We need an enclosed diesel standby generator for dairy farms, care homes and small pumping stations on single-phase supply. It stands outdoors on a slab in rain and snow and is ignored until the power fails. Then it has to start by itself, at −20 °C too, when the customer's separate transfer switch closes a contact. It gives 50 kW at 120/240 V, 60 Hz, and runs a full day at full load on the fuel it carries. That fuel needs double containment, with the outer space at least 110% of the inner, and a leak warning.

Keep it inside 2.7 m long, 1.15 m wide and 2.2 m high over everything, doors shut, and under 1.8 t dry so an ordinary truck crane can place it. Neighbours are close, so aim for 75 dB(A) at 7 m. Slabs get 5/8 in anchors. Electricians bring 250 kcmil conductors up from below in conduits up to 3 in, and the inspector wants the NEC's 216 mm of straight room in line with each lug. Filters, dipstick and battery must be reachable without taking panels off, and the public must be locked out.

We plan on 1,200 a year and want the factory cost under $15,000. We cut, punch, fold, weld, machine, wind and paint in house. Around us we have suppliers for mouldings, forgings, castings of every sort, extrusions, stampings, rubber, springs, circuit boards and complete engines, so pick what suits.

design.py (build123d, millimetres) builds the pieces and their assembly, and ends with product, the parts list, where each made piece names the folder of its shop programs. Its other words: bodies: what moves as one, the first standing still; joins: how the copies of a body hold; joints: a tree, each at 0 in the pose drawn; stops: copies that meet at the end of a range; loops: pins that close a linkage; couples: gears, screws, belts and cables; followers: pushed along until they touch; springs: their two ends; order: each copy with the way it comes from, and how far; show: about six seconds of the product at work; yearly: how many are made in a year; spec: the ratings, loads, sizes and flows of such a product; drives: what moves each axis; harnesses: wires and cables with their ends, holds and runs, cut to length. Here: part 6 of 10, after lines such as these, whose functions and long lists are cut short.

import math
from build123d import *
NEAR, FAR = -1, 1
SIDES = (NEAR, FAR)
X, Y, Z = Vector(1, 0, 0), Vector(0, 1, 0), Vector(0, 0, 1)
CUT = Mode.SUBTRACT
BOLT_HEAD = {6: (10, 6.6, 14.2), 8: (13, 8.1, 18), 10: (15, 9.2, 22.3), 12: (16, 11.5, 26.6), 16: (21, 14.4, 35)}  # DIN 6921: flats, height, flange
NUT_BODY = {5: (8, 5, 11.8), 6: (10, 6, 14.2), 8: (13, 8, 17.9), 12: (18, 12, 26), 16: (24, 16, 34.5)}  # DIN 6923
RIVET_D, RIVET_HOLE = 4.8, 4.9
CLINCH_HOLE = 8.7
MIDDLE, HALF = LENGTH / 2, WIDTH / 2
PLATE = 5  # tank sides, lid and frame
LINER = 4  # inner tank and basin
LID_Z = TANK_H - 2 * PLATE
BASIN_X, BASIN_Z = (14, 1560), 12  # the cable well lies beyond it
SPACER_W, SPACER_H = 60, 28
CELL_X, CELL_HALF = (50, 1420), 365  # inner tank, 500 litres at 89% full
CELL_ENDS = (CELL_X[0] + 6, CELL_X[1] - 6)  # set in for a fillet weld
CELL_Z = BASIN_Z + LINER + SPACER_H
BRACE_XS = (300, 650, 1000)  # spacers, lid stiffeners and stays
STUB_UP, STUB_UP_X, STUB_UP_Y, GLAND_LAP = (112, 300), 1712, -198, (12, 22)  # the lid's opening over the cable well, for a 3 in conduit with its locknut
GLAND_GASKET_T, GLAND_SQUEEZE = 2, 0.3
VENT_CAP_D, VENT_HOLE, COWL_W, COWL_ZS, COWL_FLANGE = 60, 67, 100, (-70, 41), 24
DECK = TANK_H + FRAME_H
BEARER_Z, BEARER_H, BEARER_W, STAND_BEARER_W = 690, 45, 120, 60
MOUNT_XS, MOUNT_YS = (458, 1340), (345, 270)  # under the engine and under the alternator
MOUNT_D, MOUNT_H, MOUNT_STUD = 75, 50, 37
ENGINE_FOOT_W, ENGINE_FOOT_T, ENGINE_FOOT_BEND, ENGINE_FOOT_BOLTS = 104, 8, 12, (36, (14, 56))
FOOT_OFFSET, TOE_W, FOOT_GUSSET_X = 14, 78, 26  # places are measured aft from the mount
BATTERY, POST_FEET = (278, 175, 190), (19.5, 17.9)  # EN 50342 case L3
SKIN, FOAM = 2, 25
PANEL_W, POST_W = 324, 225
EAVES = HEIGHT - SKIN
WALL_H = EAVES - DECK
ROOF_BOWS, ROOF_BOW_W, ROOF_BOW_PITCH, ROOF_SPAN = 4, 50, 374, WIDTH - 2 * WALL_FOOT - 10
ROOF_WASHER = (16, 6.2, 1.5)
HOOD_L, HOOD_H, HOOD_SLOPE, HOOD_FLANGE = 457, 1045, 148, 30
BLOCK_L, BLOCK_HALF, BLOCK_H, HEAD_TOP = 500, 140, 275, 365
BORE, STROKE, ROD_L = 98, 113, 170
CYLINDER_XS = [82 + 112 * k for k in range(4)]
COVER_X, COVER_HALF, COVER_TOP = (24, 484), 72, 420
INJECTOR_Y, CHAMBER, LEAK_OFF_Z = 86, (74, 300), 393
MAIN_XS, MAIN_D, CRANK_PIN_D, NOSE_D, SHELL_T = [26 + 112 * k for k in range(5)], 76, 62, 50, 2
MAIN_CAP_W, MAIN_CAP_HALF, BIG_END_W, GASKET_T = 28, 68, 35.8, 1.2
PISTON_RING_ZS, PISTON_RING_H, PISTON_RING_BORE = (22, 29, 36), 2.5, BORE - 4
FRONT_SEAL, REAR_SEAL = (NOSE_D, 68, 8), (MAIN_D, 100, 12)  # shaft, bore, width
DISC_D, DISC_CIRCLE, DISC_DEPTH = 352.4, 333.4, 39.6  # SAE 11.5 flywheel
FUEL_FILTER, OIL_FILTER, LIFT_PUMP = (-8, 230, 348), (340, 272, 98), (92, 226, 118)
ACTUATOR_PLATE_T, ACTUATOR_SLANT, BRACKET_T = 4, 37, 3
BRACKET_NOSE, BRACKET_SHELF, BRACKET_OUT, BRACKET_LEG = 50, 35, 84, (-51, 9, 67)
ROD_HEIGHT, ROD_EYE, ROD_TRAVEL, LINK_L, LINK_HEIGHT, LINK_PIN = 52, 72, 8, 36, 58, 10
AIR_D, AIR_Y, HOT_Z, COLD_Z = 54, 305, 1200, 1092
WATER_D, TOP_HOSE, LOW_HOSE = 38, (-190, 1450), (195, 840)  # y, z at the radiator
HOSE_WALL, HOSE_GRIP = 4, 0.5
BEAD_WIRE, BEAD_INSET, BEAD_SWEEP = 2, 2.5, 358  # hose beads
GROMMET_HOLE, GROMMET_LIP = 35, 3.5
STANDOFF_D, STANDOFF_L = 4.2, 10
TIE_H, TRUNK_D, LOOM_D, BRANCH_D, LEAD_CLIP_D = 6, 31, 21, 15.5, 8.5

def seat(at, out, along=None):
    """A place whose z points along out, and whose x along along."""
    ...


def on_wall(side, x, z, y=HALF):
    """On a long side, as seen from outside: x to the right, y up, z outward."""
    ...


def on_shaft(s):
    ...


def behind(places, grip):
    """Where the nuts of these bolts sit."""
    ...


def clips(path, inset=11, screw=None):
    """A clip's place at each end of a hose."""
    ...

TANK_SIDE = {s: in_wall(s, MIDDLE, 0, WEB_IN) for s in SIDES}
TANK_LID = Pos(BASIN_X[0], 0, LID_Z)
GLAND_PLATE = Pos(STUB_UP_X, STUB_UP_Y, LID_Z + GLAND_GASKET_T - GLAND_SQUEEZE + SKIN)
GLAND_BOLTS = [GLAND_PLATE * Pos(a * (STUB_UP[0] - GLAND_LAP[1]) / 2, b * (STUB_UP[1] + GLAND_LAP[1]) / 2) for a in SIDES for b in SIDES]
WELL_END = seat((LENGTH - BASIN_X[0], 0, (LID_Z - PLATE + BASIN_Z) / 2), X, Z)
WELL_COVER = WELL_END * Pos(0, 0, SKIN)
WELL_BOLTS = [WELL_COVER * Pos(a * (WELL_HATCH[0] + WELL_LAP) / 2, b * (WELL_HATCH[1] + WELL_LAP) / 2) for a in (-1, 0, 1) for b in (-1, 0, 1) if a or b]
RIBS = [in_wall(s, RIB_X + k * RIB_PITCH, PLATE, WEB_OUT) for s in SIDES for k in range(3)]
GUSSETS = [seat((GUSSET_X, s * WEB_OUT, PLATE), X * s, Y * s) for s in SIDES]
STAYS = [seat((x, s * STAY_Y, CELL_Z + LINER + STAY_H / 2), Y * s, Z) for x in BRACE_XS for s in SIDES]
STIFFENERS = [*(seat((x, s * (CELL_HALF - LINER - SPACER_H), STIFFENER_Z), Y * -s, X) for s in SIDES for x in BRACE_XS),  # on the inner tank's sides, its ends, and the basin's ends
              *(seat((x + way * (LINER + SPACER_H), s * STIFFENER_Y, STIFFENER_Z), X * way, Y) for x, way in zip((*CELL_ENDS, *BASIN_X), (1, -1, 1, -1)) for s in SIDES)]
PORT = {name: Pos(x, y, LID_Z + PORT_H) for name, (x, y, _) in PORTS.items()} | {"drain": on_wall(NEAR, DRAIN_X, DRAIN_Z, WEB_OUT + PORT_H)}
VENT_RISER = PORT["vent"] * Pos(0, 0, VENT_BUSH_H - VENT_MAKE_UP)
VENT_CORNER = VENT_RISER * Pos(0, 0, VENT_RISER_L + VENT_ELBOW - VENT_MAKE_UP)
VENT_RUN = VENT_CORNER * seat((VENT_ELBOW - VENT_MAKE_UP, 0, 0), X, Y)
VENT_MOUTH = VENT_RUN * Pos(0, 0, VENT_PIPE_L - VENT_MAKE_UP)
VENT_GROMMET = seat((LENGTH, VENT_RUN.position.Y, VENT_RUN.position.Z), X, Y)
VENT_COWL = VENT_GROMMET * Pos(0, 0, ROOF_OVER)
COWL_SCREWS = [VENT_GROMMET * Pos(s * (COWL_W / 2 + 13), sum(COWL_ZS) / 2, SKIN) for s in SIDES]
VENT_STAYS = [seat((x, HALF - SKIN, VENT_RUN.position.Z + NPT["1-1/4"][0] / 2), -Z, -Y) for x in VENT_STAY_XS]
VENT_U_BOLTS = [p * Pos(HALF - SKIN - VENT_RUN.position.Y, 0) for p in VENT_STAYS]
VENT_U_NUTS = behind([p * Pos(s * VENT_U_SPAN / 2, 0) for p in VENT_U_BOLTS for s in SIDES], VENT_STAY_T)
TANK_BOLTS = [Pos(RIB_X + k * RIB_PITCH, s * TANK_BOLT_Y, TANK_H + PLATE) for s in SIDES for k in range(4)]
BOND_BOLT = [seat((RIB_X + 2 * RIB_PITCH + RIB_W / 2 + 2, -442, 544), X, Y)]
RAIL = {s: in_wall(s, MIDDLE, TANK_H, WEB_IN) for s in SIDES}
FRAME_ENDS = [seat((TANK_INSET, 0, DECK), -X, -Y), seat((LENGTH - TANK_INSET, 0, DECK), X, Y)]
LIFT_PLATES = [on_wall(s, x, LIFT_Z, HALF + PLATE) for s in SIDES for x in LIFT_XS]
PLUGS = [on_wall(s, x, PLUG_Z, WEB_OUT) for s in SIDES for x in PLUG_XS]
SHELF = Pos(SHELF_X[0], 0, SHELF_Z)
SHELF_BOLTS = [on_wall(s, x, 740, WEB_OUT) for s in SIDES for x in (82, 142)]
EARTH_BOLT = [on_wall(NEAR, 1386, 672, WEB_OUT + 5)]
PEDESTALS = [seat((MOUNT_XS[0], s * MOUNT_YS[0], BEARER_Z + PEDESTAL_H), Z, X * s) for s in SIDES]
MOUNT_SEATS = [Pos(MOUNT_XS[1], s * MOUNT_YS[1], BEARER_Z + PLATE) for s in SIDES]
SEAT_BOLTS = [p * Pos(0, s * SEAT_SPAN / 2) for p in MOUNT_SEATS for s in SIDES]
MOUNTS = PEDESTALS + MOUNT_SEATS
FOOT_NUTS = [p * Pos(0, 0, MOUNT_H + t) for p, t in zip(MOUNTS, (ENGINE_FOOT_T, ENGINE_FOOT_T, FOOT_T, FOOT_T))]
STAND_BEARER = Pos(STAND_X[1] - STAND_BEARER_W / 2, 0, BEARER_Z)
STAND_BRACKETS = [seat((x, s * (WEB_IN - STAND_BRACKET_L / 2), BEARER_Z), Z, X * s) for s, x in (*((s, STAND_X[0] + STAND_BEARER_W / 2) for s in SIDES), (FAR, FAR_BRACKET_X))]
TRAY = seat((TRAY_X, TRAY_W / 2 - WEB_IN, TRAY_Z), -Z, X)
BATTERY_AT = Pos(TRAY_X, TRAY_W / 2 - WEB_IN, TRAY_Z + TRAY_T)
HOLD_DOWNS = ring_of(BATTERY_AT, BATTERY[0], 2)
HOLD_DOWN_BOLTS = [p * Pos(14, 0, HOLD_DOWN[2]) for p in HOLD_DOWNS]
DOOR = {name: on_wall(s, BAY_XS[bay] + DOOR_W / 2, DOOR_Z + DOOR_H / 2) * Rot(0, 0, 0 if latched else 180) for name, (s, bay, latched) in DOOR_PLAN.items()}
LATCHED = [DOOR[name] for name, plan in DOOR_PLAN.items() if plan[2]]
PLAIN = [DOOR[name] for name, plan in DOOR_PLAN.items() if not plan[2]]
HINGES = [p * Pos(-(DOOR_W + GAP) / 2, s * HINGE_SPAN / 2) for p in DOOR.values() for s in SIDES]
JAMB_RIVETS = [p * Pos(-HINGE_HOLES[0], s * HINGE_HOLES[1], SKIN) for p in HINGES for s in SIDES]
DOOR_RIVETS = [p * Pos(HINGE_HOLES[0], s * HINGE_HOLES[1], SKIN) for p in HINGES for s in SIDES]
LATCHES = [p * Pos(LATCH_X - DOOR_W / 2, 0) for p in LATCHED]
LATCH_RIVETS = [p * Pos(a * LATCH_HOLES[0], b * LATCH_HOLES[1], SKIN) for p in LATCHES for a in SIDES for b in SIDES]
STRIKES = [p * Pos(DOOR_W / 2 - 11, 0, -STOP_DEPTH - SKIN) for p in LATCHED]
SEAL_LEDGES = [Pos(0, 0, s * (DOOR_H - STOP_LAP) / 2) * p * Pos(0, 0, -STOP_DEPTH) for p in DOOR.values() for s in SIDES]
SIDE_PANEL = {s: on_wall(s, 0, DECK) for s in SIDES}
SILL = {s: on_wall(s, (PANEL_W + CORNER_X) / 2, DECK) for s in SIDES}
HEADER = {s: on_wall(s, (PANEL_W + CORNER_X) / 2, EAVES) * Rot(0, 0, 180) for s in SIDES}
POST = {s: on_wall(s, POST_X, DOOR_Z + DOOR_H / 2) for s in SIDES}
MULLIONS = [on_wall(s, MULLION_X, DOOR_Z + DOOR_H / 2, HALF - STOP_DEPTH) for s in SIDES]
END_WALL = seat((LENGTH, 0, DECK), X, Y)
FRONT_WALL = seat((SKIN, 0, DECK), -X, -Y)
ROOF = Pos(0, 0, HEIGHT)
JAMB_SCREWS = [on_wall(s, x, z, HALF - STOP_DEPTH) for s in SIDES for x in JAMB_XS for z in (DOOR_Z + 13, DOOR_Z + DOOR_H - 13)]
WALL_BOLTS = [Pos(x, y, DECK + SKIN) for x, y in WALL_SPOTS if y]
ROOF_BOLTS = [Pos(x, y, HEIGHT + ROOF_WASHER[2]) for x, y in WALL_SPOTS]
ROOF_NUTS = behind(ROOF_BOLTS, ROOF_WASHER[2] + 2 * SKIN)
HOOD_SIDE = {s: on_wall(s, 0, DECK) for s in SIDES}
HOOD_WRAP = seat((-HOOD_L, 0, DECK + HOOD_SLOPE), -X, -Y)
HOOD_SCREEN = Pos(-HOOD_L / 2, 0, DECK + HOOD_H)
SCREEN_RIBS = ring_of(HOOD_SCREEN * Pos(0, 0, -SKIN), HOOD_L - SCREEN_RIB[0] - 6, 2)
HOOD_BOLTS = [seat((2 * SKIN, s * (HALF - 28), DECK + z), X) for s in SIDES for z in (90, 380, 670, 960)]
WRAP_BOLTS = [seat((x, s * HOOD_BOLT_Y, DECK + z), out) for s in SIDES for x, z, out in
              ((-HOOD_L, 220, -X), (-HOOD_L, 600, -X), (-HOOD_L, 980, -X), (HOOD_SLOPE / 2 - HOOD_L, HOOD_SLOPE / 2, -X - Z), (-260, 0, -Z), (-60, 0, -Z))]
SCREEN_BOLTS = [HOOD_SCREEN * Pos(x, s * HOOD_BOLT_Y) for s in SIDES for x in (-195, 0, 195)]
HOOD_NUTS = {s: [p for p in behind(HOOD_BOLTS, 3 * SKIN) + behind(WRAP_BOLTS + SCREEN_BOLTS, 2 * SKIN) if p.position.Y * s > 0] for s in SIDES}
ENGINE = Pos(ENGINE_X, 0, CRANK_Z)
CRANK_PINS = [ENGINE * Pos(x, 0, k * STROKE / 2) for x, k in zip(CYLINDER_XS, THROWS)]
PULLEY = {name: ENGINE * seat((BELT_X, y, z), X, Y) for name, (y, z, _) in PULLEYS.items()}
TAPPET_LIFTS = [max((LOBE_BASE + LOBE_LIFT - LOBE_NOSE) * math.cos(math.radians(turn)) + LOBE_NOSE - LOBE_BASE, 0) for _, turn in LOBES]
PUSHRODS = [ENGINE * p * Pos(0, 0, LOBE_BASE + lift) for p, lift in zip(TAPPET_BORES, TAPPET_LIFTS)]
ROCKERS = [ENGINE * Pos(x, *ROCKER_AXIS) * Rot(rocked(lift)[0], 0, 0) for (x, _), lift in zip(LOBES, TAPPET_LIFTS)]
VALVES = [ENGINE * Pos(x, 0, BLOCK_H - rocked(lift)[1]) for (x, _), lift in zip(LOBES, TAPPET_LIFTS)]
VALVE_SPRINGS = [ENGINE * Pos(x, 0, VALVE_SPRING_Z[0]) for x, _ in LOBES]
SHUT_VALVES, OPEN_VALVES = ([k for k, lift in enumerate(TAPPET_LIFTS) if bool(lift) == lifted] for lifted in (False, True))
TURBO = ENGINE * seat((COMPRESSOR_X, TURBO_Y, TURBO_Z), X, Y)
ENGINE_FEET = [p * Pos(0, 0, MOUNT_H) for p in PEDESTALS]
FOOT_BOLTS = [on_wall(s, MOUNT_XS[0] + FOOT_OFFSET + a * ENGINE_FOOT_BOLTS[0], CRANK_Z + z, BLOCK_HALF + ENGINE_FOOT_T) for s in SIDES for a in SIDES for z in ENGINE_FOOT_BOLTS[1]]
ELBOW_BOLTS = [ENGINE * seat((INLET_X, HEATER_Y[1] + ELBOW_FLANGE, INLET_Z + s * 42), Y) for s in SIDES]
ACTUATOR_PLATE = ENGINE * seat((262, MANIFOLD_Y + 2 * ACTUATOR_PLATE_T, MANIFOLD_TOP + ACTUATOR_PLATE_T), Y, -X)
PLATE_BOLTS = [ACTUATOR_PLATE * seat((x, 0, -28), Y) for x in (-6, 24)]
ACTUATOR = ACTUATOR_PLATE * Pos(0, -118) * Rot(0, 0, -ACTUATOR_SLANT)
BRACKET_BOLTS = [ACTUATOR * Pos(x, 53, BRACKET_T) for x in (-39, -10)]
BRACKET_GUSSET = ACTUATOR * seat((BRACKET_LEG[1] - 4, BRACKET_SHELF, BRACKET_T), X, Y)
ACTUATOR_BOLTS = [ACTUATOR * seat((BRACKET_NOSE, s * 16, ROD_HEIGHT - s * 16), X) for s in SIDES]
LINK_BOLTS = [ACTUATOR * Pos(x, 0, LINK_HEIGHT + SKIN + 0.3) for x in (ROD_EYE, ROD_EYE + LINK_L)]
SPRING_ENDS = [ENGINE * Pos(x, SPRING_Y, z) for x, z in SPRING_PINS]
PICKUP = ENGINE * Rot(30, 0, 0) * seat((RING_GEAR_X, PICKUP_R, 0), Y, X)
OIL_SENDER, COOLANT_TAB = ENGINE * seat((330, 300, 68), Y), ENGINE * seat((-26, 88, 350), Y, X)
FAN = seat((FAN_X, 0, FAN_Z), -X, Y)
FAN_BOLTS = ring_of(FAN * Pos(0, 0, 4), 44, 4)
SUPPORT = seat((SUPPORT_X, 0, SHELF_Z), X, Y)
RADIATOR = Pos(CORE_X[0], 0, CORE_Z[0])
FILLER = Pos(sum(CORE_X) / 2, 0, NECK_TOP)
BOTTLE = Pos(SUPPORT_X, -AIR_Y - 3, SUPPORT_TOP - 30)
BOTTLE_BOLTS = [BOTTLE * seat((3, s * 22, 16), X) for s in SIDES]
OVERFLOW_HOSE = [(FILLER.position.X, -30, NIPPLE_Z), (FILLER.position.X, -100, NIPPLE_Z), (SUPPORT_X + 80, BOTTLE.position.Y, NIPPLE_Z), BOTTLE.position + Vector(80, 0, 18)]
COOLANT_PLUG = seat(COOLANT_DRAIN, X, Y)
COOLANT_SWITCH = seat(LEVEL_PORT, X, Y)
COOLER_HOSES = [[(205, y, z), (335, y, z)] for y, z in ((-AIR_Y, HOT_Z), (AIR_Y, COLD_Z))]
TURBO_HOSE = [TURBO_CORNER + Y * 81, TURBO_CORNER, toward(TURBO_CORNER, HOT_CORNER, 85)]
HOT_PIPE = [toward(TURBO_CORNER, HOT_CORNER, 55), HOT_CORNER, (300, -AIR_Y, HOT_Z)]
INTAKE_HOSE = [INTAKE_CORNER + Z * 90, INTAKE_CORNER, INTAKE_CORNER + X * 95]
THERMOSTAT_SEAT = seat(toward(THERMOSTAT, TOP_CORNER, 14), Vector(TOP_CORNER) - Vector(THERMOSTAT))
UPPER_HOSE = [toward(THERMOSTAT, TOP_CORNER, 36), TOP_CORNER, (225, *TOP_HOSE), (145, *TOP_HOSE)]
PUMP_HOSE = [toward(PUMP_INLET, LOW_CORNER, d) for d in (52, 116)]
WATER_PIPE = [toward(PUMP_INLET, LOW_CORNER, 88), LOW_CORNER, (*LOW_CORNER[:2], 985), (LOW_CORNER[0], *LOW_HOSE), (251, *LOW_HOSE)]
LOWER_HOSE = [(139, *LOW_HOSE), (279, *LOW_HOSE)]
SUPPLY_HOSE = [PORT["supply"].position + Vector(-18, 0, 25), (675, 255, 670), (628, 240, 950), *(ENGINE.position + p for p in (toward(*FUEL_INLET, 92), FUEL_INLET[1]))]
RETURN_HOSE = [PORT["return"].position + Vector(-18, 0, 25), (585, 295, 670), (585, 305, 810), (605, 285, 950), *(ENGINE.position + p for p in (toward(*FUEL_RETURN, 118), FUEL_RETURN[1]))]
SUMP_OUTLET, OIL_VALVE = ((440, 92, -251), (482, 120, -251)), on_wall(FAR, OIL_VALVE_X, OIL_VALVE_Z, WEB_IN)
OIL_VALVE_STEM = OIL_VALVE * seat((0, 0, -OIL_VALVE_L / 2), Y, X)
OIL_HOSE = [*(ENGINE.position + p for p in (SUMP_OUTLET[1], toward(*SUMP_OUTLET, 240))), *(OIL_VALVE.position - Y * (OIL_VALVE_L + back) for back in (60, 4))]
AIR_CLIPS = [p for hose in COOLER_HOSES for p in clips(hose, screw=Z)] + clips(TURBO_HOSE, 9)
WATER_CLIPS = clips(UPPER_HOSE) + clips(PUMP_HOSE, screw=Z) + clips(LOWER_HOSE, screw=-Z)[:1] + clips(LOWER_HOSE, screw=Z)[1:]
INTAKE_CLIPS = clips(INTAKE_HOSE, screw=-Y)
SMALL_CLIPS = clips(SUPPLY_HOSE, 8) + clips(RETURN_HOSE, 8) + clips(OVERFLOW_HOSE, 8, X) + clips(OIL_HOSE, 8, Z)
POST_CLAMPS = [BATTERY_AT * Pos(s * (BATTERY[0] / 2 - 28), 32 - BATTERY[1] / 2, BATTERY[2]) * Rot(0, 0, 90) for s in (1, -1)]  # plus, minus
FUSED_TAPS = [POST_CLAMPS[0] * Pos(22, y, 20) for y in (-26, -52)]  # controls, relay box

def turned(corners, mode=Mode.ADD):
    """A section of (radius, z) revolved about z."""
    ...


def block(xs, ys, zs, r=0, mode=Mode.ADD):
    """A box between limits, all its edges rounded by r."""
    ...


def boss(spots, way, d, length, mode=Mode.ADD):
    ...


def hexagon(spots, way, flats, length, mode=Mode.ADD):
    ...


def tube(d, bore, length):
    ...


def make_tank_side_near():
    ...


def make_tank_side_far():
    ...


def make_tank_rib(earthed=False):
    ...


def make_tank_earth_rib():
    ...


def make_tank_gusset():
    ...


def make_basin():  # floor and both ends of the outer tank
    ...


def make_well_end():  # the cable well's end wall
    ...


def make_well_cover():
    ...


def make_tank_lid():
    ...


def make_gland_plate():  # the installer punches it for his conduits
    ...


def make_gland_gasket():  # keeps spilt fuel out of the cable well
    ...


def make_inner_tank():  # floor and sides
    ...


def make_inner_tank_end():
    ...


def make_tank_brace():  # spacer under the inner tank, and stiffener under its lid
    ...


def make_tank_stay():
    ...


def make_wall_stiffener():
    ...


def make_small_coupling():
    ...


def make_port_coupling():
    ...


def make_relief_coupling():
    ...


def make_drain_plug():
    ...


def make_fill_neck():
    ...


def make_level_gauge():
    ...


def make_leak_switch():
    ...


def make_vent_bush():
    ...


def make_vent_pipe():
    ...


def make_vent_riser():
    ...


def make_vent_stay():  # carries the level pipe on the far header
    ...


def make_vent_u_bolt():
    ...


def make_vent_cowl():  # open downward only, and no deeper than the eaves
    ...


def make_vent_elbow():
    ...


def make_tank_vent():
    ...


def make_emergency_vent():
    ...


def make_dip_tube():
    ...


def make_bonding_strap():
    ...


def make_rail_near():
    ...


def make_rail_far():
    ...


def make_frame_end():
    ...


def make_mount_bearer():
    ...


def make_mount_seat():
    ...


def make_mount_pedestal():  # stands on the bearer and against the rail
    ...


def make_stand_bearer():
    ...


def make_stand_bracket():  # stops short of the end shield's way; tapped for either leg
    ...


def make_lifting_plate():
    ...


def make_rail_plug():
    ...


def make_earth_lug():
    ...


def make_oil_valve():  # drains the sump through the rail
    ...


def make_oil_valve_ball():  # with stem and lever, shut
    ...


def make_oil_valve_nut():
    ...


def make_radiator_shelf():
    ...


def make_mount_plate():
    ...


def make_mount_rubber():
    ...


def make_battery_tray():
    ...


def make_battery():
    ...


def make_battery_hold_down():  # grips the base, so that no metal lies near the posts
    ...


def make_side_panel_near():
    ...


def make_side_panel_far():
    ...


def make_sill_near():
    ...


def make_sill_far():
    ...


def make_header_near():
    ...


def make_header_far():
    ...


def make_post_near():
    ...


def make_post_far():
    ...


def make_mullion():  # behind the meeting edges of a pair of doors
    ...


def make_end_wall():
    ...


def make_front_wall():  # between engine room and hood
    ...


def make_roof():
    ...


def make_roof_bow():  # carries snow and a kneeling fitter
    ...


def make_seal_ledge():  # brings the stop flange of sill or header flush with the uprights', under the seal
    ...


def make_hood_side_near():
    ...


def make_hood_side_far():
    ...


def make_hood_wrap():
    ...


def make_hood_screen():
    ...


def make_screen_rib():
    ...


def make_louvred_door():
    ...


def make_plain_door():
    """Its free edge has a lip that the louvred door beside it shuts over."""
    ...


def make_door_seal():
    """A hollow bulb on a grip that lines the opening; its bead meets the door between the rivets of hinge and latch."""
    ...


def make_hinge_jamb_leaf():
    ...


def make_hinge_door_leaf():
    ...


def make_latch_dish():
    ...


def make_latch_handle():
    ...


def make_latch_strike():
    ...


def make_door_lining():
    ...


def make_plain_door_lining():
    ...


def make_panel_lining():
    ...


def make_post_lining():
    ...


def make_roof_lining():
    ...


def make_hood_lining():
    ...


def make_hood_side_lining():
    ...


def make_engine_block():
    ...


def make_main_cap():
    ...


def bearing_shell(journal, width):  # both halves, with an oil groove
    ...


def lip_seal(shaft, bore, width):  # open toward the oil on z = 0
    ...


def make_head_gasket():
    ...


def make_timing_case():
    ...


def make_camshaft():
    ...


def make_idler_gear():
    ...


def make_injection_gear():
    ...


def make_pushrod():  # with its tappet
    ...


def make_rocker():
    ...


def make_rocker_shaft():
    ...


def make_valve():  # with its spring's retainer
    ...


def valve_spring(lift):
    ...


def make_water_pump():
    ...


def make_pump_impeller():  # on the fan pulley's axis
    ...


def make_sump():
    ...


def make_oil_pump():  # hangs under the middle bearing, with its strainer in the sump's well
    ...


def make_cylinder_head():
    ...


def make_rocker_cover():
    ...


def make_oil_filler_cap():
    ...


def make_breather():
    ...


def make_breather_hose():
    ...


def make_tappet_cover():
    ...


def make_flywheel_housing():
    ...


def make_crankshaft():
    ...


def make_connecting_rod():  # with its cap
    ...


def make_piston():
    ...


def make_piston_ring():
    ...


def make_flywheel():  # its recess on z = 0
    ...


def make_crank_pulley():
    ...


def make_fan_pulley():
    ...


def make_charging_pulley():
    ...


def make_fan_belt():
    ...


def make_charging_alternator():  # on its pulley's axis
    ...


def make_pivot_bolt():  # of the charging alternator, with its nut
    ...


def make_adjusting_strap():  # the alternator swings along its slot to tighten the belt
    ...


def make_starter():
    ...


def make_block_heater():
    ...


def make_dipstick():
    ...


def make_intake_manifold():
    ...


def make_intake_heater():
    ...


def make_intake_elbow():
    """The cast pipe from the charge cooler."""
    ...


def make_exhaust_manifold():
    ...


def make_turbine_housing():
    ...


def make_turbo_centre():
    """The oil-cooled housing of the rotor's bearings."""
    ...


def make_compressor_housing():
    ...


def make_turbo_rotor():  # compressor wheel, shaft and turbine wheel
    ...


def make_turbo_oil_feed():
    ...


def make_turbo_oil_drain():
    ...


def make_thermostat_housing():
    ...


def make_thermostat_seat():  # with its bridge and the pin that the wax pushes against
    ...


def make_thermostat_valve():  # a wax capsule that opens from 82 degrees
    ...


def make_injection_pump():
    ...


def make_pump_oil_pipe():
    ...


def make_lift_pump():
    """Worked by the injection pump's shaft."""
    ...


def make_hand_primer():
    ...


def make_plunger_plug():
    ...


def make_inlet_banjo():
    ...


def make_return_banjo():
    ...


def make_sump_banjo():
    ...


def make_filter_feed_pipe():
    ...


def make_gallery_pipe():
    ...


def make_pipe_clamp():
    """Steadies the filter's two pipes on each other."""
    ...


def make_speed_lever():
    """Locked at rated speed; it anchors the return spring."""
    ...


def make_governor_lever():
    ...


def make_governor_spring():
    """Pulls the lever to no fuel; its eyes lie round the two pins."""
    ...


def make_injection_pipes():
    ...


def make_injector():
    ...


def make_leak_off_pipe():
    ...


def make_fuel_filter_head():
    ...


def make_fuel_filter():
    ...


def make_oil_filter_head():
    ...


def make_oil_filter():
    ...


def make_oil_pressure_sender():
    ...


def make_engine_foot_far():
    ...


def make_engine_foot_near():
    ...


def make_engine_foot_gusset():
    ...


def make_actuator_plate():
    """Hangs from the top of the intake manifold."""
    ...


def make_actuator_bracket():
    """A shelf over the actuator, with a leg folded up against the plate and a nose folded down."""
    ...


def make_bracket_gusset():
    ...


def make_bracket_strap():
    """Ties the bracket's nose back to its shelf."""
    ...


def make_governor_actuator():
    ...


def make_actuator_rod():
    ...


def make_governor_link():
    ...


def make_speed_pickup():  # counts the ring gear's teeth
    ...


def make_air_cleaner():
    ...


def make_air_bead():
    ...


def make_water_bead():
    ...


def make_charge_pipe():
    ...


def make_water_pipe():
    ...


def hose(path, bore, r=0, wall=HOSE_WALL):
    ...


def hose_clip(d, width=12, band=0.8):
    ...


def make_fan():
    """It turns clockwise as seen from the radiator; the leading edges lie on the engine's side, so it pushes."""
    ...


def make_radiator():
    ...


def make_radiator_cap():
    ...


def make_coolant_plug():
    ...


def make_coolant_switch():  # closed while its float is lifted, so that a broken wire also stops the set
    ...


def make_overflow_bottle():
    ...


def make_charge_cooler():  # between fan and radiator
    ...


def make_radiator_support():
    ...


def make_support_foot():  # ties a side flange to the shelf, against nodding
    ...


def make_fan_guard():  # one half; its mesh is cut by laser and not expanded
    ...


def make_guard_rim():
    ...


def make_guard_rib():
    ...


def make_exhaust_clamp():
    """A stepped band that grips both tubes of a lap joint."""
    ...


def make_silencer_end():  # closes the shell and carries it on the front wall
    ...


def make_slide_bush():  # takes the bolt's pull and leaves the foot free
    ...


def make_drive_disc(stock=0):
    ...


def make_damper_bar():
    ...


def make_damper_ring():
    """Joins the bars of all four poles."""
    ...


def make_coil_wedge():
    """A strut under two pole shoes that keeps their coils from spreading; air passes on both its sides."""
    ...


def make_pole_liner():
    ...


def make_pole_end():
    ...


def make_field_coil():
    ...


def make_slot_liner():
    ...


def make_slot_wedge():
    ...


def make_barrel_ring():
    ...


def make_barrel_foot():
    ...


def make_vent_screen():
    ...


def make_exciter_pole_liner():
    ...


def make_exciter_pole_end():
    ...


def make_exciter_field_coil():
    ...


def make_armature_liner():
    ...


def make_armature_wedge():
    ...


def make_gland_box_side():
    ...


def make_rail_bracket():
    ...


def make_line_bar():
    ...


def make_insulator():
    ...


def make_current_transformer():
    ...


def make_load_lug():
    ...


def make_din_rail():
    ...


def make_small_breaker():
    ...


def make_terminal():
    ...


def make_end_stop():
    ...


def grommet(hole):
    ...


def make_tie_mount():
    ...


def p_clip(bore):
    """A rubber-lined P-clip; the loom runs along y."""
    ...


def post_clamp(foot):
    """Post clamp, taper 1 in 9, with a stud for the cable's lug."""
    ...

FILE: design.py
def make_plus_clamp():
    with BuildPart() as part:
        post_clamp(POST_FEET[0])
        with Locations(*[POST_CLAMPS[0].inverse() * p for p in FUSED_TAPS]):
            block((-10, 10), (-10, 16), (-18, -8))
            block((-10, 10), (-10, 10), (-8, 0))
            boss([(0, 0, 0)], Z, 6, 11)
    return part.part


def make_plus_boot():  # pushed onto the clamp's stud, and open where the cables leave
    with BuildPart() as part:
        block((-36, 50), (-67, 21), (0, 36), 3)
        block((-34, 50), (-65, 19), (0, 34), mode=CUT)
        block((22, 50), (0, 21), (0, 34), mode=CUT)
        boss([(33, 0, 22)], Z, 13, 13)
        boss([(33, 0, 22)], Z, 7.6, 8, CUT)
    return part.part


def make_minus_clamp():
    with BuildPart() as part:
        post_clamp(POST_FEET[1])
    return part.part


# ---------------------------------------------------------------- fasteners

def flanged_hexagon(flats, height, flange):
    turned([(0, 0), (flange / 2, 0), (flange / 2, 0.15 * height), (0.45 * flats, 0.35 * height), (0, 0.35 * height)])
    hexagon([(0, 0, 0)], Z, flats, height)


def flange_bolt(d, length):
    with BuildPart() as part:
        flanged_hexagon(*BOLT_HEAD[d])
        boss([(0, 0, 0)], -Z, d, length)
    return part.part


def flange_nut(d):
    with BuildPart() as part:
        flanged_hexagon(*NUT_BODY[d])
        Hole(d / 2)
    return part.part


def button_screw(d, length):
    r, h, key = {5: (4.75, 2.75, 3), 6: (5.25, 3.3, 4)}[d]
    with BuildPart() as part:
        turned([(0, -length), (d / 2, -length), (d / 2, 0), (r, 0), (r, h, 0.8 * h), (0, h)])
        hexagon([(0, 0, h)], -Z, key, 2, CUT)
    return part.part


def cap_screw(d, length):
    r, key = {5: (4.25, 4), 6: (5, 5), 10: (8, 8)}[d]
    with BuildPart() as part:
        turned([(0, -length), (d / 2, -length), (d / 2, 0), (r, 0), (r, d), (0, d)])
        hexagon([(0, 0, d)], -Z, key, 0.55 * d, CUT)
    return part.part


def make_bar_screw():
    with BuildPart() as part:
        turned([(0, -16), (4, -16), (4, 0), (8, 0), (8, 2), (6.5, 2), (6.5, 10, 0.8), (0, 10)])
        hexagon([(0, 0, 10)], -Z, 6, 4, CUT)
    return part.part


def make_lead_bolt():
    with BuildPart() as part:
        turned([(0, -28), (4, -28), (4, 0), (9, 0), (9, 1.4), (7, 2), (0, 2)])
        hexagon([(0, 0, 2)], Z, 13, 5.3)
    return part.part


def make_lead_nut():
    with BuildPart() as part:
        turned([(0, 0), (9, 0), (9, 1.4), (7, 2), (0, 2)])
        hexagon([(0, 0, 2)], Z, 13, 6.8)
        Hole(4)
    return part.part


def make_board_screw():
    with BuildPart() as part:
        turned([(0, -6), (1.5, -6), (1.5, 0), (2.8, 0), (2.8, 2.4, 1.4), (0, 2.4)])
        with Locations(Pos(0, 0, 2.4), Pos(0, 0, 2.4) * Rot(0, 0, 90)):
            Box(3, 0.7, 3, mode=CUT)
    return part.part


def make_rivet():
    r, grip = RIVET_D / 2, 2 * SKIN
    with BuildPart() as part:
        turned([(0, 0.6), (1.5, 0.6), (1.5, 2), (3.2, 2, 3), (5, 0.7), (5, 0), (r, 0), (r, -grip), (3.5, -grip), (3.5, -grip - 5, 2.5), (0, -grip - 5)])
    return part.part


def make_clinch_nut():
    with BuildPart() as part:
        turned([(3, -0.9), (CLINCH_HOLE / 2, -0.9), (CLINCH_HOLE / 2, 0), (5.5, 0), (5.5, 4), (3, 4)])
    return part.part


def make_weld_nut():
    with BuildPart() as part:
        hexagon([(0, 0, 0)], Z, 14, 6.5)
        Hole(4)
    return part.part


if __name__ == "__main__":
    m6, m8, m10 = flange_bolt(6, 16), flange_bolt(8, 20), flange_bolt(10, 25)
    m6_short, nut_m6, nut_m12 = flange_bolt(6, 10), flange_nut(6), flange_nut(12)
    m12, m16, nut_m5, nut_m8, nut_m16 = flange_bolt(12, 25), flange_bolt(16, 40), flange_nut(5), flange_nut(8), flange_nut(16)
    jamb_screw, cover_screw, breaker_screw, rivet, clinch_nut = button_screw(5, 12), button_screw(6, 12), cap_screw(5, 65), make_rivet(), make_clinch_nut()
    rib, gusset, brace, tank_stay, cell_end = make_tank_rib(), make_tank_gusset(), make_tank_brace(), make_tank_stay(), make_inner_tank_end()
    small_coupling, port_coupling, relief_coupling = make_small_coupling(), make_port_coupling(), make_relief_coupling()
    emergency_vent, dip_tube = make_emergency_vent(), make_dip_tube()
    frame_end, mount_bearer, lifting_plate, rail_plug = make_frame_end(), make_mount_bearer(), make_lifting_plate(), make_rail_plug()
    mount_plate, mount_rubber = make_mount_plate(), make_mount_rubber()
    mullion, louvred_door, plain_door, door_seal = make_mullion(), make_louvred_door(), make_plain_door(), make_door_seal()
    jamb_leaf, door_leaf, latch_dish, latch_handle, strike = make_hinge_jamb_leaf(), make_hinge_door_leaf(), make_latch_dish(), make_latch_handle(), make_latch_strike()
    door_lining, plain_lining, panel_lining, post_lining, hood_side_lining = make_door_lining(), make_plain_door_lining(), make_panel_lining(), make_post_lining(), make_hood_side_lining()
    rod, piston, piston_ring, injector, foot_gusset = make_connecting_rod(), make_piston(), make_piston_ring(), make_injector(), make_engine_foot_gusset()
    main_cap, main_shell, rod_shell = make_main_cap(), bearing_shell(MAIN_D, MAIN_CAP_W), bearing_shell(CRANK_PIN_D, BIG_END_W)
    cooler_hose, fan_guard, guard_rim, silencer_end = hose(COOLER_HOSES[0], AIR_D), make_fan_guard(), make_guard_rim(), make_silencer_end()
    air_clip, water_clip, intake_clip = (hose_clip(d + 2 * HOSE_WALL) for d in (AIR_D, WATER_D, 70))
    exhaust_clamp, small_clip = make_exhaust_clamp(), hose_clip(17, 7, 0.5)
    drive_disc, field_coil, exciter_coil, barrel_ring, barrel_foot = make_drive_disc(), make_field_coil(), make_exciter_field_coil(), make_barrel_ring(), make_barrel_foot()
    disc_bolt, vent_screen, m8_short, bar_screw, board_screw = cap_screw(10, 20), make_vent_screen(), flange_bolt(8, 12), make_bar_screw(), make_board_screw()
    line_bar, insulator, transformer, load_lug, din_rail = make_line_bar(), make_insulator(), make_current_transformer(), make_load_lug(), make_din_rail()
    small_breaker, terminal, end_stop, standoff = make_small_breaker(), make_terminal(), make_end_stop(), tube(STANDOFF_D, 3, STANDOFF_L)
    open_grommet, tie_mount, loom_clip, lead_clip = grommet(GROMMET_HOLE), make_tie_mount(), p_clip(LOOM_D), p_clip(LEAD_CLIP_D)
    damper_bar, damper_ring, coil_wedge, rectifier_screw = make_damper_bar(), make_damper_ring(), make_coil_wedge(), cap_screw(6, 55)
    rail_bracket, lead_bolt, lead_nut = make_rail_bracket(), make_lead_bolt(), make_lead_nut()
    pushrod, rocker, valve, shut_spring, pressed_spring = make_pushrod(), make_rocker(), make_valve(), valve_spring(0), valve_spring(max(TAPPET_LIFTS))
    stiffener, pedestal, screen_rib, m10_long = make_wall_stiffener(), make_mount_pedestal(), make_screen_rib(), flange_bolt(10, 50)
    hold_down, m6_long, support_foot, weld_nut = make_battery_hold_down(), flange_bolt(6, 25), make_support_foot(), make_weld_nut()
    roof_bow, roof_lining, roof_washer, seal_ledge = make_roof_bow(), make_roof_lining(), tube(*ROOF_WASHER), make_seal_ledge()
    air_bead, water_bead = make_air_bead(), make_water_bead()
    stator_liner, stator_wedge, armature_liner, armature_wedge = make_slot_liner(), make_slot_wedge(), make_armature_liner(), make_armature_wedge()
    field_liner, field_end, exciter_liner, exciter_end = make_pole_liner(), make_pole_end(), make_exciter_pole_liner(), make_exciter_pole_end()
    mount_seat, stand_bracket, gland_box_side, guard_rib = make_mount_seat(), make_stand_bracket(), make_gland_box_side(), make_guard_rib()
    vent_stay, vent_u_bolt, slide_bush = make_vent_stay(), make_vent_u_bolt(), make_slide_bush()
    inside = Pos(0, 0, -SKIN)
    assembly = Compound(children=[
        TANK_SIDE[NEAR] * make_tank_side_near(),  # Tank side near-1
        TANK_SIDE[FAR] * make_tank_side_far(),  # Tank side far-1
        *[p * rib for p in RIBS[:2] + RIBS[3:]],  # Tank rib
        RIBS[2] * make_tank_earth_rib(),  # Tank earth rib-1
        *[p * gusset for p in GUSSETS],  # Tank gusset
        seat((sum(BASIN_X) / 2, 0, BASIN_Z), -Z, X) * make_basin(),  # Basin-1
        WELL_END * make_well_end(),  # Well end-1
        WELL_COVER * make_well_cover(),  # Well cover-1
        *[p * m6_short for p in WELL_BOLTS + GLAND_BOLTS],  # Well bolt
        TANK_LID * make_tank_lid(),  # Tank lid-1
        Pos(STUB_UP_X, STUB_UP_Y, LID_Z + GLAND_GASKET_T) * make_gland_gasket(),  # Gland gasket-1
        GLAND_PLATE * make_gland_plate(),  # Gland plate-1
        seat((CELL_X[0], 0, CELL_Z), -Z, X) * make_inner_tank(),  # Inner tank-1
        *[seat((x, 0, CELL_Z + LINER), X, Y) * cell_end for x in (CELL_ENDS[0] + LINER, CELL_ENDS[1])],  # Inner tank end
        *[Pos(x, 0, CELL_Z) * brace for x in BRACE_XS],  # Tank brace
        *[seat((x, 0, LID_Z - PLATE - SPACER_H), -Z, X) * brace for x in BRACE_XS],  # Tank brace
        Pos(CELL_X[1] - 70, 0, CELL_Z) * brace,  # Tank brace-7
        *[p * tank_stay for p in STAYS],  # Tank stay
        *[p * stiffener for p in STIFFENERS],  # Wall stiffener
        *[PORT[n] * small_coupling for n in ("supply", "return", "drain")],  # Small coupling
        *[PORT[n] * port_coupling for n in ("fill", "gauge", "vent", "leak")],  # Port coupling
        *[PORT[n] * relief_coupling for n in ("tank relief", "basin relief")],  # Relief coupling
        PORT["drain"] * make_drain_plug(),  # Drain plug-1
        PORT["fill"] * make_fill_neck(),  # Fill neck-1
        PORT["gauge"] * make_level_gauge(),  # Level gauge-1
        PORT["vent"] * make_vent_bush(),  # Vent bush-1
        VENT_RISER * make_vent_riser(),  # Vent riser-1
        VENT_RUN * make_vent_pipe(),  # Vent pipe-1
        *[p * vent_stay for p in VENT_STAYS],  # Vent stay
        *[p * Rot(0, 0, 90) * vent_u_bolt for p in VENT_U_BOLTS],  # Vent U bolt
        *[p * nut_m6 for p in VENT_U_NUTS + behind(COWL_SCREWS, 2 * SKIN)],  # Vent nut
        VENT_GROMMET * grommet(VENT_HOLE),  # Vent grommet-1
        VENT_COWL * make_vent_cowl(),  # Vent cowl-1
        VENT_CORNER * make_vent_elbow(),  # Vent elbow-1
        VENT_MOUTH * make_tank_vent(),  # Tank vent-1
        PORT["leak"] * make_leak_switch(),  # Leak switch-1
        *[PORT[n] * emergency_vent for n in ("tank relief", "basin relief")],  # Emergency vent
        *[PORT[n] * dip_tube for n in ("supply", "return")],  # Dip tube
        BOND_BOLT[0] * make_bonding_strap(),  # Bonding strap-1
        BOND_BOLT[0] * m8,  # Bonding bolt-1

        RAIL[NEAR] * make_rail_near(),  # Rail near-1
        RAIL[FAR] * make_rail_far(),  # Rail far-1
        *[p * frame_end for p in FRAME_ENDS],  # Frame end

        *[Pos(x, 0, BEARER_Z) * mount_bearer for x in MOUNT_XS],  # Mount bearer
        *[p * pedestal for p in PEDESTALS],  # Mount pedestal
        STAND_BEARER * make_stand_bearer(),  # Stand bearer-1
        *[p * stand_bracket for p in STAND_BRACKETS],  # Stand bracket
        *[p * lifting_plate for p in LIFT_PLATES],  # Lifting plate
        *[p * rail_plug for p in PLUGS],  # Rail plug
        EARTH_BOLT[0] * Rot(0, 0, 25) * make_earth_lug(),  # Earth lug-1
        EARTH_BOLT[0] * m10,  # Earth bolt-1
        OIL_VALVE * make_oil_valve(),  # Oil valve-1
        OIL_VALVE_STEM * make_oil_valve_ball(),  # Oil valve ball-1
        OIL_VALVE * Pos(0, 0, PLATE) * make_oil_valve_nut(),  # Oil valve nut-1
        SHELF * make_radiator_shelf(),  # Radiator shelf-1
        *[p * m8 for p in SHELF_BOLTS + SEAT_BOLTS],  # Frame bolt
        *[p * m16 for p in TANK_BOLTS],  # Tank bolt
        *[p * nut_m16 for p in behind(TANK_BOLTS, 2 * PLATE)],  # Tank nut
        *[p * mount_plate for p in MOUNTS],  # Mount lower plate
        *[p * mount_rubber for p in MOUNTS],  # Mount rubber
        *[p * mount_plate for p in behind(MOUNTS, -MOUNT_H)],  # Mount upper plate
        *[p * nut_m12 for p in behind(MOUNTS, PLATE) + FOOT_NUTS],  # Mount nut
        *[p * mount_seat for p in MOUNT_SEATS],  # Mount seat
        TRAY * make_battery_tray(),  # Battery tray-1
        BATTERY_AT * make_battery(),  # Battery-1
        *[p * hold_down for p in HOLD_DOWNS],  # Battery hold down
        *[p * m6_long for p in HOLD_DOWN_BOLTS],  # Hold down bolt

        SIDE_PANEL[NEAR] * make_side_panel_near(),  # Side panel near-1
        SIDE_PANEL[FAR] * make_side_panel_far(),  # Side panel far-1
        SILL[NEAR] * make_sill_near(),  # Sill near-1
        SILL[FAR] * make_sill_far(),  # Sill far-1
        HEADER[NEAR] * make_header_near(),  # Header near-1
        HEADER[FAR] * make_header_far(),  # Header far-1
        POST[NEAR] * make_post_near(),  # Post near-1
        POST[FAR] * make_post_far(),  # Post far-1
        *[p * mullion for p in MULLIONS],  # Mullion
        END_WALL * make_end_wall(),  # End wall-1
        FRONT_WALL * make_front_wall(),  # Front wall-1
        ROOF * make_roof(),  # Roof-1
        *[Pos(MIDDLE, 0, EAVES) * p * roof_bow for p in GridLocations(ROOF_BOW_PITCH, 0, ROOF_BOWS, 1)],  # Roof bow
        *[p * Pos(0, 0, -ROOF_WASHER[2]) * roof_washer for p in ROOF_BOLTS],  # Roof washer
        *[p * seal_ledge for p in SEAL_LEDGES],  # Seal ledge
        *[p * jamb_screw for p in JAMB_SCREWS],  # Jamb screw
        *[p * nut_m5 for p in behind(JAMB_SCREWS, 2 * SKIN)],  # Jamb nut
        *[p * m6 for p in WALL_BOLTS + ROOF_BOLTS],  # Wall bolt
        *[p * nut_m6 for p in ROOF_NUTS],  # Roof nut
        HOOD_SIDE[NEAR] * make_hood_side_near(),  # Hood side near-1
        HOOD_SIDE[FAR] * make_hood_side_far(),  # Hood side far-1
        HOOD_WRAP * make_hood_wrap(),  # Hood wrap-1
        HOOD_SCREEN * make_hood_screen(),  # Hood screen-1
        *[p * screen_rib for p in SCREEN_RIBS],  # Screen rib
        *[p * m6 for p in HOOD_BOLTS + SCREEN_BOLTS],  # Hood bolt
        *[p * cover_screw for p in WRAP_BOLTS + COWL_SCREWS],  # Wrap screw
        *[p * clinch_nut for s in SIDES for p in HOOD_NUTS[s]],  # Hood nut
        *[p * louvred_door for p in LATCHED],  # Louvred door
        *[p * plain_door for p in PLAIN],  # Plain door
        *[p * door_seal for p in DOOR.values()],  # Door seal
        *[p * jamb_leaf for p in HINGES],  # Hinge jamb leaf
        *[p * door_leaf for p in HINGES],  # Hinge door leaf
        *[p * rivet for p in JAMB_RIVETS],  # Jamb rivet
        *[p * rivet for p in DOOR_RIVETS],  # Door rivet
        *[p * latch_dish for p in LATCHES],  # Latch dish
        *[p * latch_handle for p in LATCHES],  # Latch handle
        *[p * rivet for p in LATCH_RIVETS],  # Latch rivet
        *[p * strike for p in STRIKES],  # Latch strike
        *[p * inside * door_lining for p in LATCHED],  # Door lining
        *[p * inside * plain_lining for p in PLAIN],  # Plain door lining
        *[on_wall(s, PANEL_W / 2, DECK + WALL_H / 2) * inside * panel_lining for s in SIDES],  # Panel lining
        *[POST[s] * inside * post_lining for s in SIDES],  # Post lining
        *[Pos(MIDDLE, 0, EAVES) * p * roof_lining for p in GridLocations(ROOF_BOW_PITCH, 0, ROOF_BOWS + 1, 1)],  # Roof lining
        HOOD_WRAP * Pos(0, (HOOD_H - HOOD_SLOPE) / 2) * inside * make_hood_lining(),  # Hood lining-1
        *[on_wall(NEAR, 0, DECK, y) * hood_side_lining for y in (HALF - SKIN, SKIN + FOAM - HALF)],  # Hood side lining

        ENGINE * make_engine_block(),  # Engine block-1
        *[ENGINE * Pos(x, 0, 0) * main_cap for x in MAIN_XS],  # Main cap
        *[ENGINE * seat((x, 0, 0), X) * main_shell for x in MAIN_XS],  # Main shell
        ENGINE * make_timing_case(),  # Timing case-1
        ENGINE * seat((-32, 0, 0), -X) * lip_seal(*FRONT_SEAL),  # Front seal-1
        ENGINE * seat((BLOCK_L, 0, 0), X) * lip_seal(*REAR_SEAL),  # Rear seal-1
        ENGINE * make_water_pump(),  # Water pump-1
        ENGINE * make_sump(),  # Sump-1
        ENGINE * make_sump_banjo(),  # Sump banjo-1
        ENGINE * make_oil_pump(),  # Oil pump-1
        ENGINE * make_head_gasket(),  # Head gasket-1
        ENGINE * make_cylinder_head(),  # Cylinder head-1
        ENGINE * make_rocker_cover(),  # Rocker cover-1
        ENGINE * Pos(156, 10, COVER_TOP) * make_oil_filler_cap(),  # Oil filler cap-1
        ENGINE * Pos(255, 30, COVER_TOP) * make_breather(),  # Breather-1
        ENGINE * make_breather_hose(),  # Breather hose-1
        ENGINE * make_tappet_cover(),  # Tappet cover-1
        ENGINE * make_flywheel_housing(),  # Flywheel housing-1
        ENGINE * make_crankshaft(),  # Crankshaft-1
        *[p * rod for p in CRANK_PINS],  # Connecting rod
        *[p * seat((0, 0, 0), X) * rod_shell for p in CRANK_PINS],  # Rod shell
        *[p * Pos(0, 0, ROD_L) * piston for p in CRANK_PINS],  # Piston
        *[p * Pos(0, 0, ROD_L + z) * Rot(0, 0, 120 * k) * piston_ring for p in CRANK_PINS for k, z in enumerate(PISTON_RING_ZS)],  # Piston ring
        on_shaft(-DISC_DEPTH) * make_flywheel(),  # Flywheel-1
        ENGINE * make_idler_gear(),  # Idler gear-1
        ENGINE * make_camshaft(),  # Camshaft-1
        ENGINE * make_injection_gear(),  # Injection gear-1
        *[p * pushrod for p in PUSHRODS],  # Pushrod
        ENGINE * make_rocker_shaft(),  # Rocker shaft-1
        *[p * rocker for p in ROCKERS],  # Rocker
        *[p * valve for p in VALVES],  # Valve
        *[VALVE_SPRINGS[k] * shut_spring for k in SHUT_VALVES],  # Valve spring
        *[VALVE_SPRINGS[k] * pressed_spring for k in OPEN_VALVES],  # Open valve spring
        PULLEY["crank"] * make_crank_pulley(),  # Crank pulley-1
        PULLEY["fan"] * make_fan_pulley(),  # Fan pulley-1
        PULLEY["fan"] * make_pump_impeller(),  # Pump impeller-1
        PULLEY["charging"] * make_charging_pulley(),  # Charging pulley-1
        PULLEY["crank"] * make_fan_belt(),  # Fan belt-1
        PULLEY["charging"] * make_charging_alternator(),  # Charging alternator-1
        ENGINE * make_pivot_bolt(),  # Pivot bolt-1
        ENGINE * make_adjusting_strap(),  # Adjusting strap-1
        ENGINE * make_starter(),  # Starter-1
        ENGINE * make_block_heater(),  # Block heater-1
        ENGINE * make_dipstick(),  # Dipstick-1
        ENGINE * make_intake_manifold(),  # Intake manifold-1
        ENGINE * make_intake_heater(),  # Intake heater-1
        ENGINE * make_intake_elbow(),  # Intake elbow-1
        *[p * m10_long for p in ELBOW_BOLTS],  # Elbow bolt
        ENGINE * make_exhaust_manifold(),  # Exhaust manifold-1
        ENGINE * make_turbine_housing(),  # Turbine housing-1
        ENGINE * make_turbo_centre(),  # Turbo centre-1
        ENGINE * make_compressor_housing(),  # Compressor housing-1
        TURBO * make_turbo_rotor(),  # Turbo rotor-1
        ENGINE * make_turbo_oil_feed(),  # Turbo oil feed-1
        ENGINE * make_turbo_oil_drain(),  # Turbo oil drain-1
        ENGINE * make_thermostat_housing(),  # Thermostat housing-1
        THERMOSTAT_SEAT * make_thermostat_seat(),  # Thermostat seat-1
        THERMOSTAT_SEAT * make_thermostat_valve(),  # Thermostat valve-1
        ENGINE * make_injection_pump(),  # Injection pump-1
        ENGINE * make_pump_oil_pipe(),  # Pump oil pipe-1
        ENGINE * Pos(LIFT_PUMP) * make_lift_pump(),  # Lift pump-1
        ENGINE * Pos(LIFT_PUMP) * Pos(9, 8, 44) * make_hand_primer(),  # Hand primer-1
        ENGINE * Pos(LIFT_PUMP) * seat((-6, 28, 24), Y) * make_plunger_plug(),  # Plunger plug-1
        ENGINE * make_inlet_banjo(),  # Inlet banjo-1
        ENGINE * make_return_banjo(),  # Return banjo-1
        ENGINE * make_filter_feed_pipe(),  # Filter feed pipe-1
        ENGINE * make_gallery_pipe(),  # Gallery pipe-1
        ENGINE * make_pipe_clamp(),  # Pipe clamp-1
        ENGINE * make_leak_off_pipe(),  # Leak off pipe-1
        ENGINE * make_speed_lever(),  # Speed lever-1
        ENGINE * make_governor_lever(),  # Governor lever-1
        seat(SPRING_ENDS[0].position, SPRING_ENDS[1].position - SPRING_ENDS[0].position, Y) * make_governor_spring(),  # Governor spring-1
        ENGINE * make_injection_pipes(),  # Injection pipes-1
        *[ENGINE * Pos(x, INJECTOR_Y, HEAD_TOP) * injector for x in CYLINDER_XS],  # Injector
        ENGINE * Pos(FUEL_FILTER) * make_fuel_filter_head(),  # Fuel filter head-1
        ENGINE * Pos(FUEL_FILTER) * make_fuel_filter(),  # Fuel filter-1
        ENGINE * make_oil_filter_head(),  # Oil filter head-1
        ENGINE * Pos(OIL_FILTER) * make_oil_filter(),  # Oil filter-1
        OIL_SENDER * make_oil_pressure_sender(),  # Oil pressure sender-1
        ENGINE_FEET[0] * make_engine_foot_near(),  # Engine foot near-1
        ENGINE_FEET[1] * make_engine_foot_far(),  # Engine foot far-1
        *[p * seat((s * FOOT_GUSSET_X + ENGINE_FOOT_T / 2, 0, 0), X, Y) * foot_gusset for p, s in zip(ENGINE_FEET, SIDES)],  # Engine foot gusset
        *[p * m10 for p in FOOT_BOLTS],  # Foot bolt
        ACTUATOR_PLATE * make_actuator_plate(),  # Actuator plate-1
        *[p * m6 for p in PLATE_BOLTS],  # Plate bolt
        ACTUATOR * make_actuator_bracket(),  # Actuator bracket-1
        BRACKET_GUSSET * make_bracket_gusset(),  # Bracket gusset-1
        ACTUATOR * Pos(0, 0, BRACKET_OUT + BRACKET_T) * make_bracket_strap(),  # Bracket strap-1
        ACTUATOR * make_governor_actuator(),  # Governor actuator-1
        ACTUATOR * make_actuator_rod(),  # Actuator rod-1
        ACTUATOR * Pos(ROD_EYE + LINK_L / 2, 0, LINK_HEIGHT + 0.1) * make_governor_link(),  # Governor link-1
        *[p * m6_short for p in LINK_BOLTS],  # Link bolt
        PICKUP * make_speed_pickup(),  # Speed pickup-1
        *[p * m6_short for p in ACTUATOR_BOLTS + BRACKET_BOLTS],  # Actuator bolt
        Pos(INTAKE_HOSE[0]) * make_air_cleaner(),  # Air cleaner-1
        Pos(INTAKE_HOSE[0]) * hose(INTAKE_HOSE, 70, 52),  # Intake hose-1
        Pos(TURBO_HOSE[0]) * hose(TURBO_HOSE, AIR_D, 45),  # Turbo hose-1
        Pos(HOT_PIPE[0]) * make_charge_pipe(),  # Charge pipe-1
        *[p * air_bead for p in clips(HOT_PIPE, BEAD_INSET)],  # Air bead
        *[Pos(path[0]) * cooler_hose for path in COOLER_HOSES],  # Cooler hose
        Pos(UPPER_HOSE[0]) * hose(UPPER_HOSE, WATER_D, 48),  # Upper hose-1
        Pos(PUMP_HOSE[0]) * hose(PUMP_HOSE, WATER_D),  # Pump hose-1
        Pos(WATER_PIPE[0]) * make_water_pipe(),  # Water pipe-1
        *[p * water_bead for p in clips(WATER_PIPE, BEAD_INSET)],  # Water bead
        Pos(LOWER_HOSE[0]) * hose(LOWER_HOSE, WATER_D),  # Lower hose-1
        Pos(SUPPLY_HOSE[0]) * hose(SUPPLY_HOSE, 10, 40, 3.5),  # Supply hose-1
        Pos(RETURN_HOSE[0]) * hose(RETURN_HOSE, 10, 40, 3.5),  # Return hose-1
        Pos(OVERFLOW_HOSE[0]) * hose(OVERFLOW_HOSE, 10, 40, 3.5),  # Overflow hose-1
        Pos(OIL_HOSE[0]) * hose(OIL_HOSE, 10, 50, 3.5),  # Oil hose-1
        *[p * air_clip for p in AIR_CLIPS],  # Air clip
        *[p * water_clip for p in WATER_CLIPS],  # Water clip
        *[p * intake_clip for p in INTAKE_CLIPS],  # Intake clip
        *[p * small_clip for p in SMALL_CLIPS],  # Small clip

        FAN * make_fan(),  # Fan-1
        *[p * m8 for p in FAN_BOLTS],  # Fan bolt
        RADIATOR * make_radiator(),  # Radiator-1
        FILLER * make_radiator_cap(),  # Radiator cap-1
        COOLANT_PLUG * make_coolant_plug(),  # Coolant plug-1
        COOLANT_SWITCH * make_coolant_switch(),  # Coolant level switch-1
        BOTTLE * make_overflow_bottle(),  # Overflow bottle-1
        *[p * m6_short for p in BOTTLE_BOLTS],  # Bottle bolt
        RADIATOR * make_charge_cooler(),  # Charge cooler-1
        SUPPORT * make_radiator_support(),  # Radiator support-1
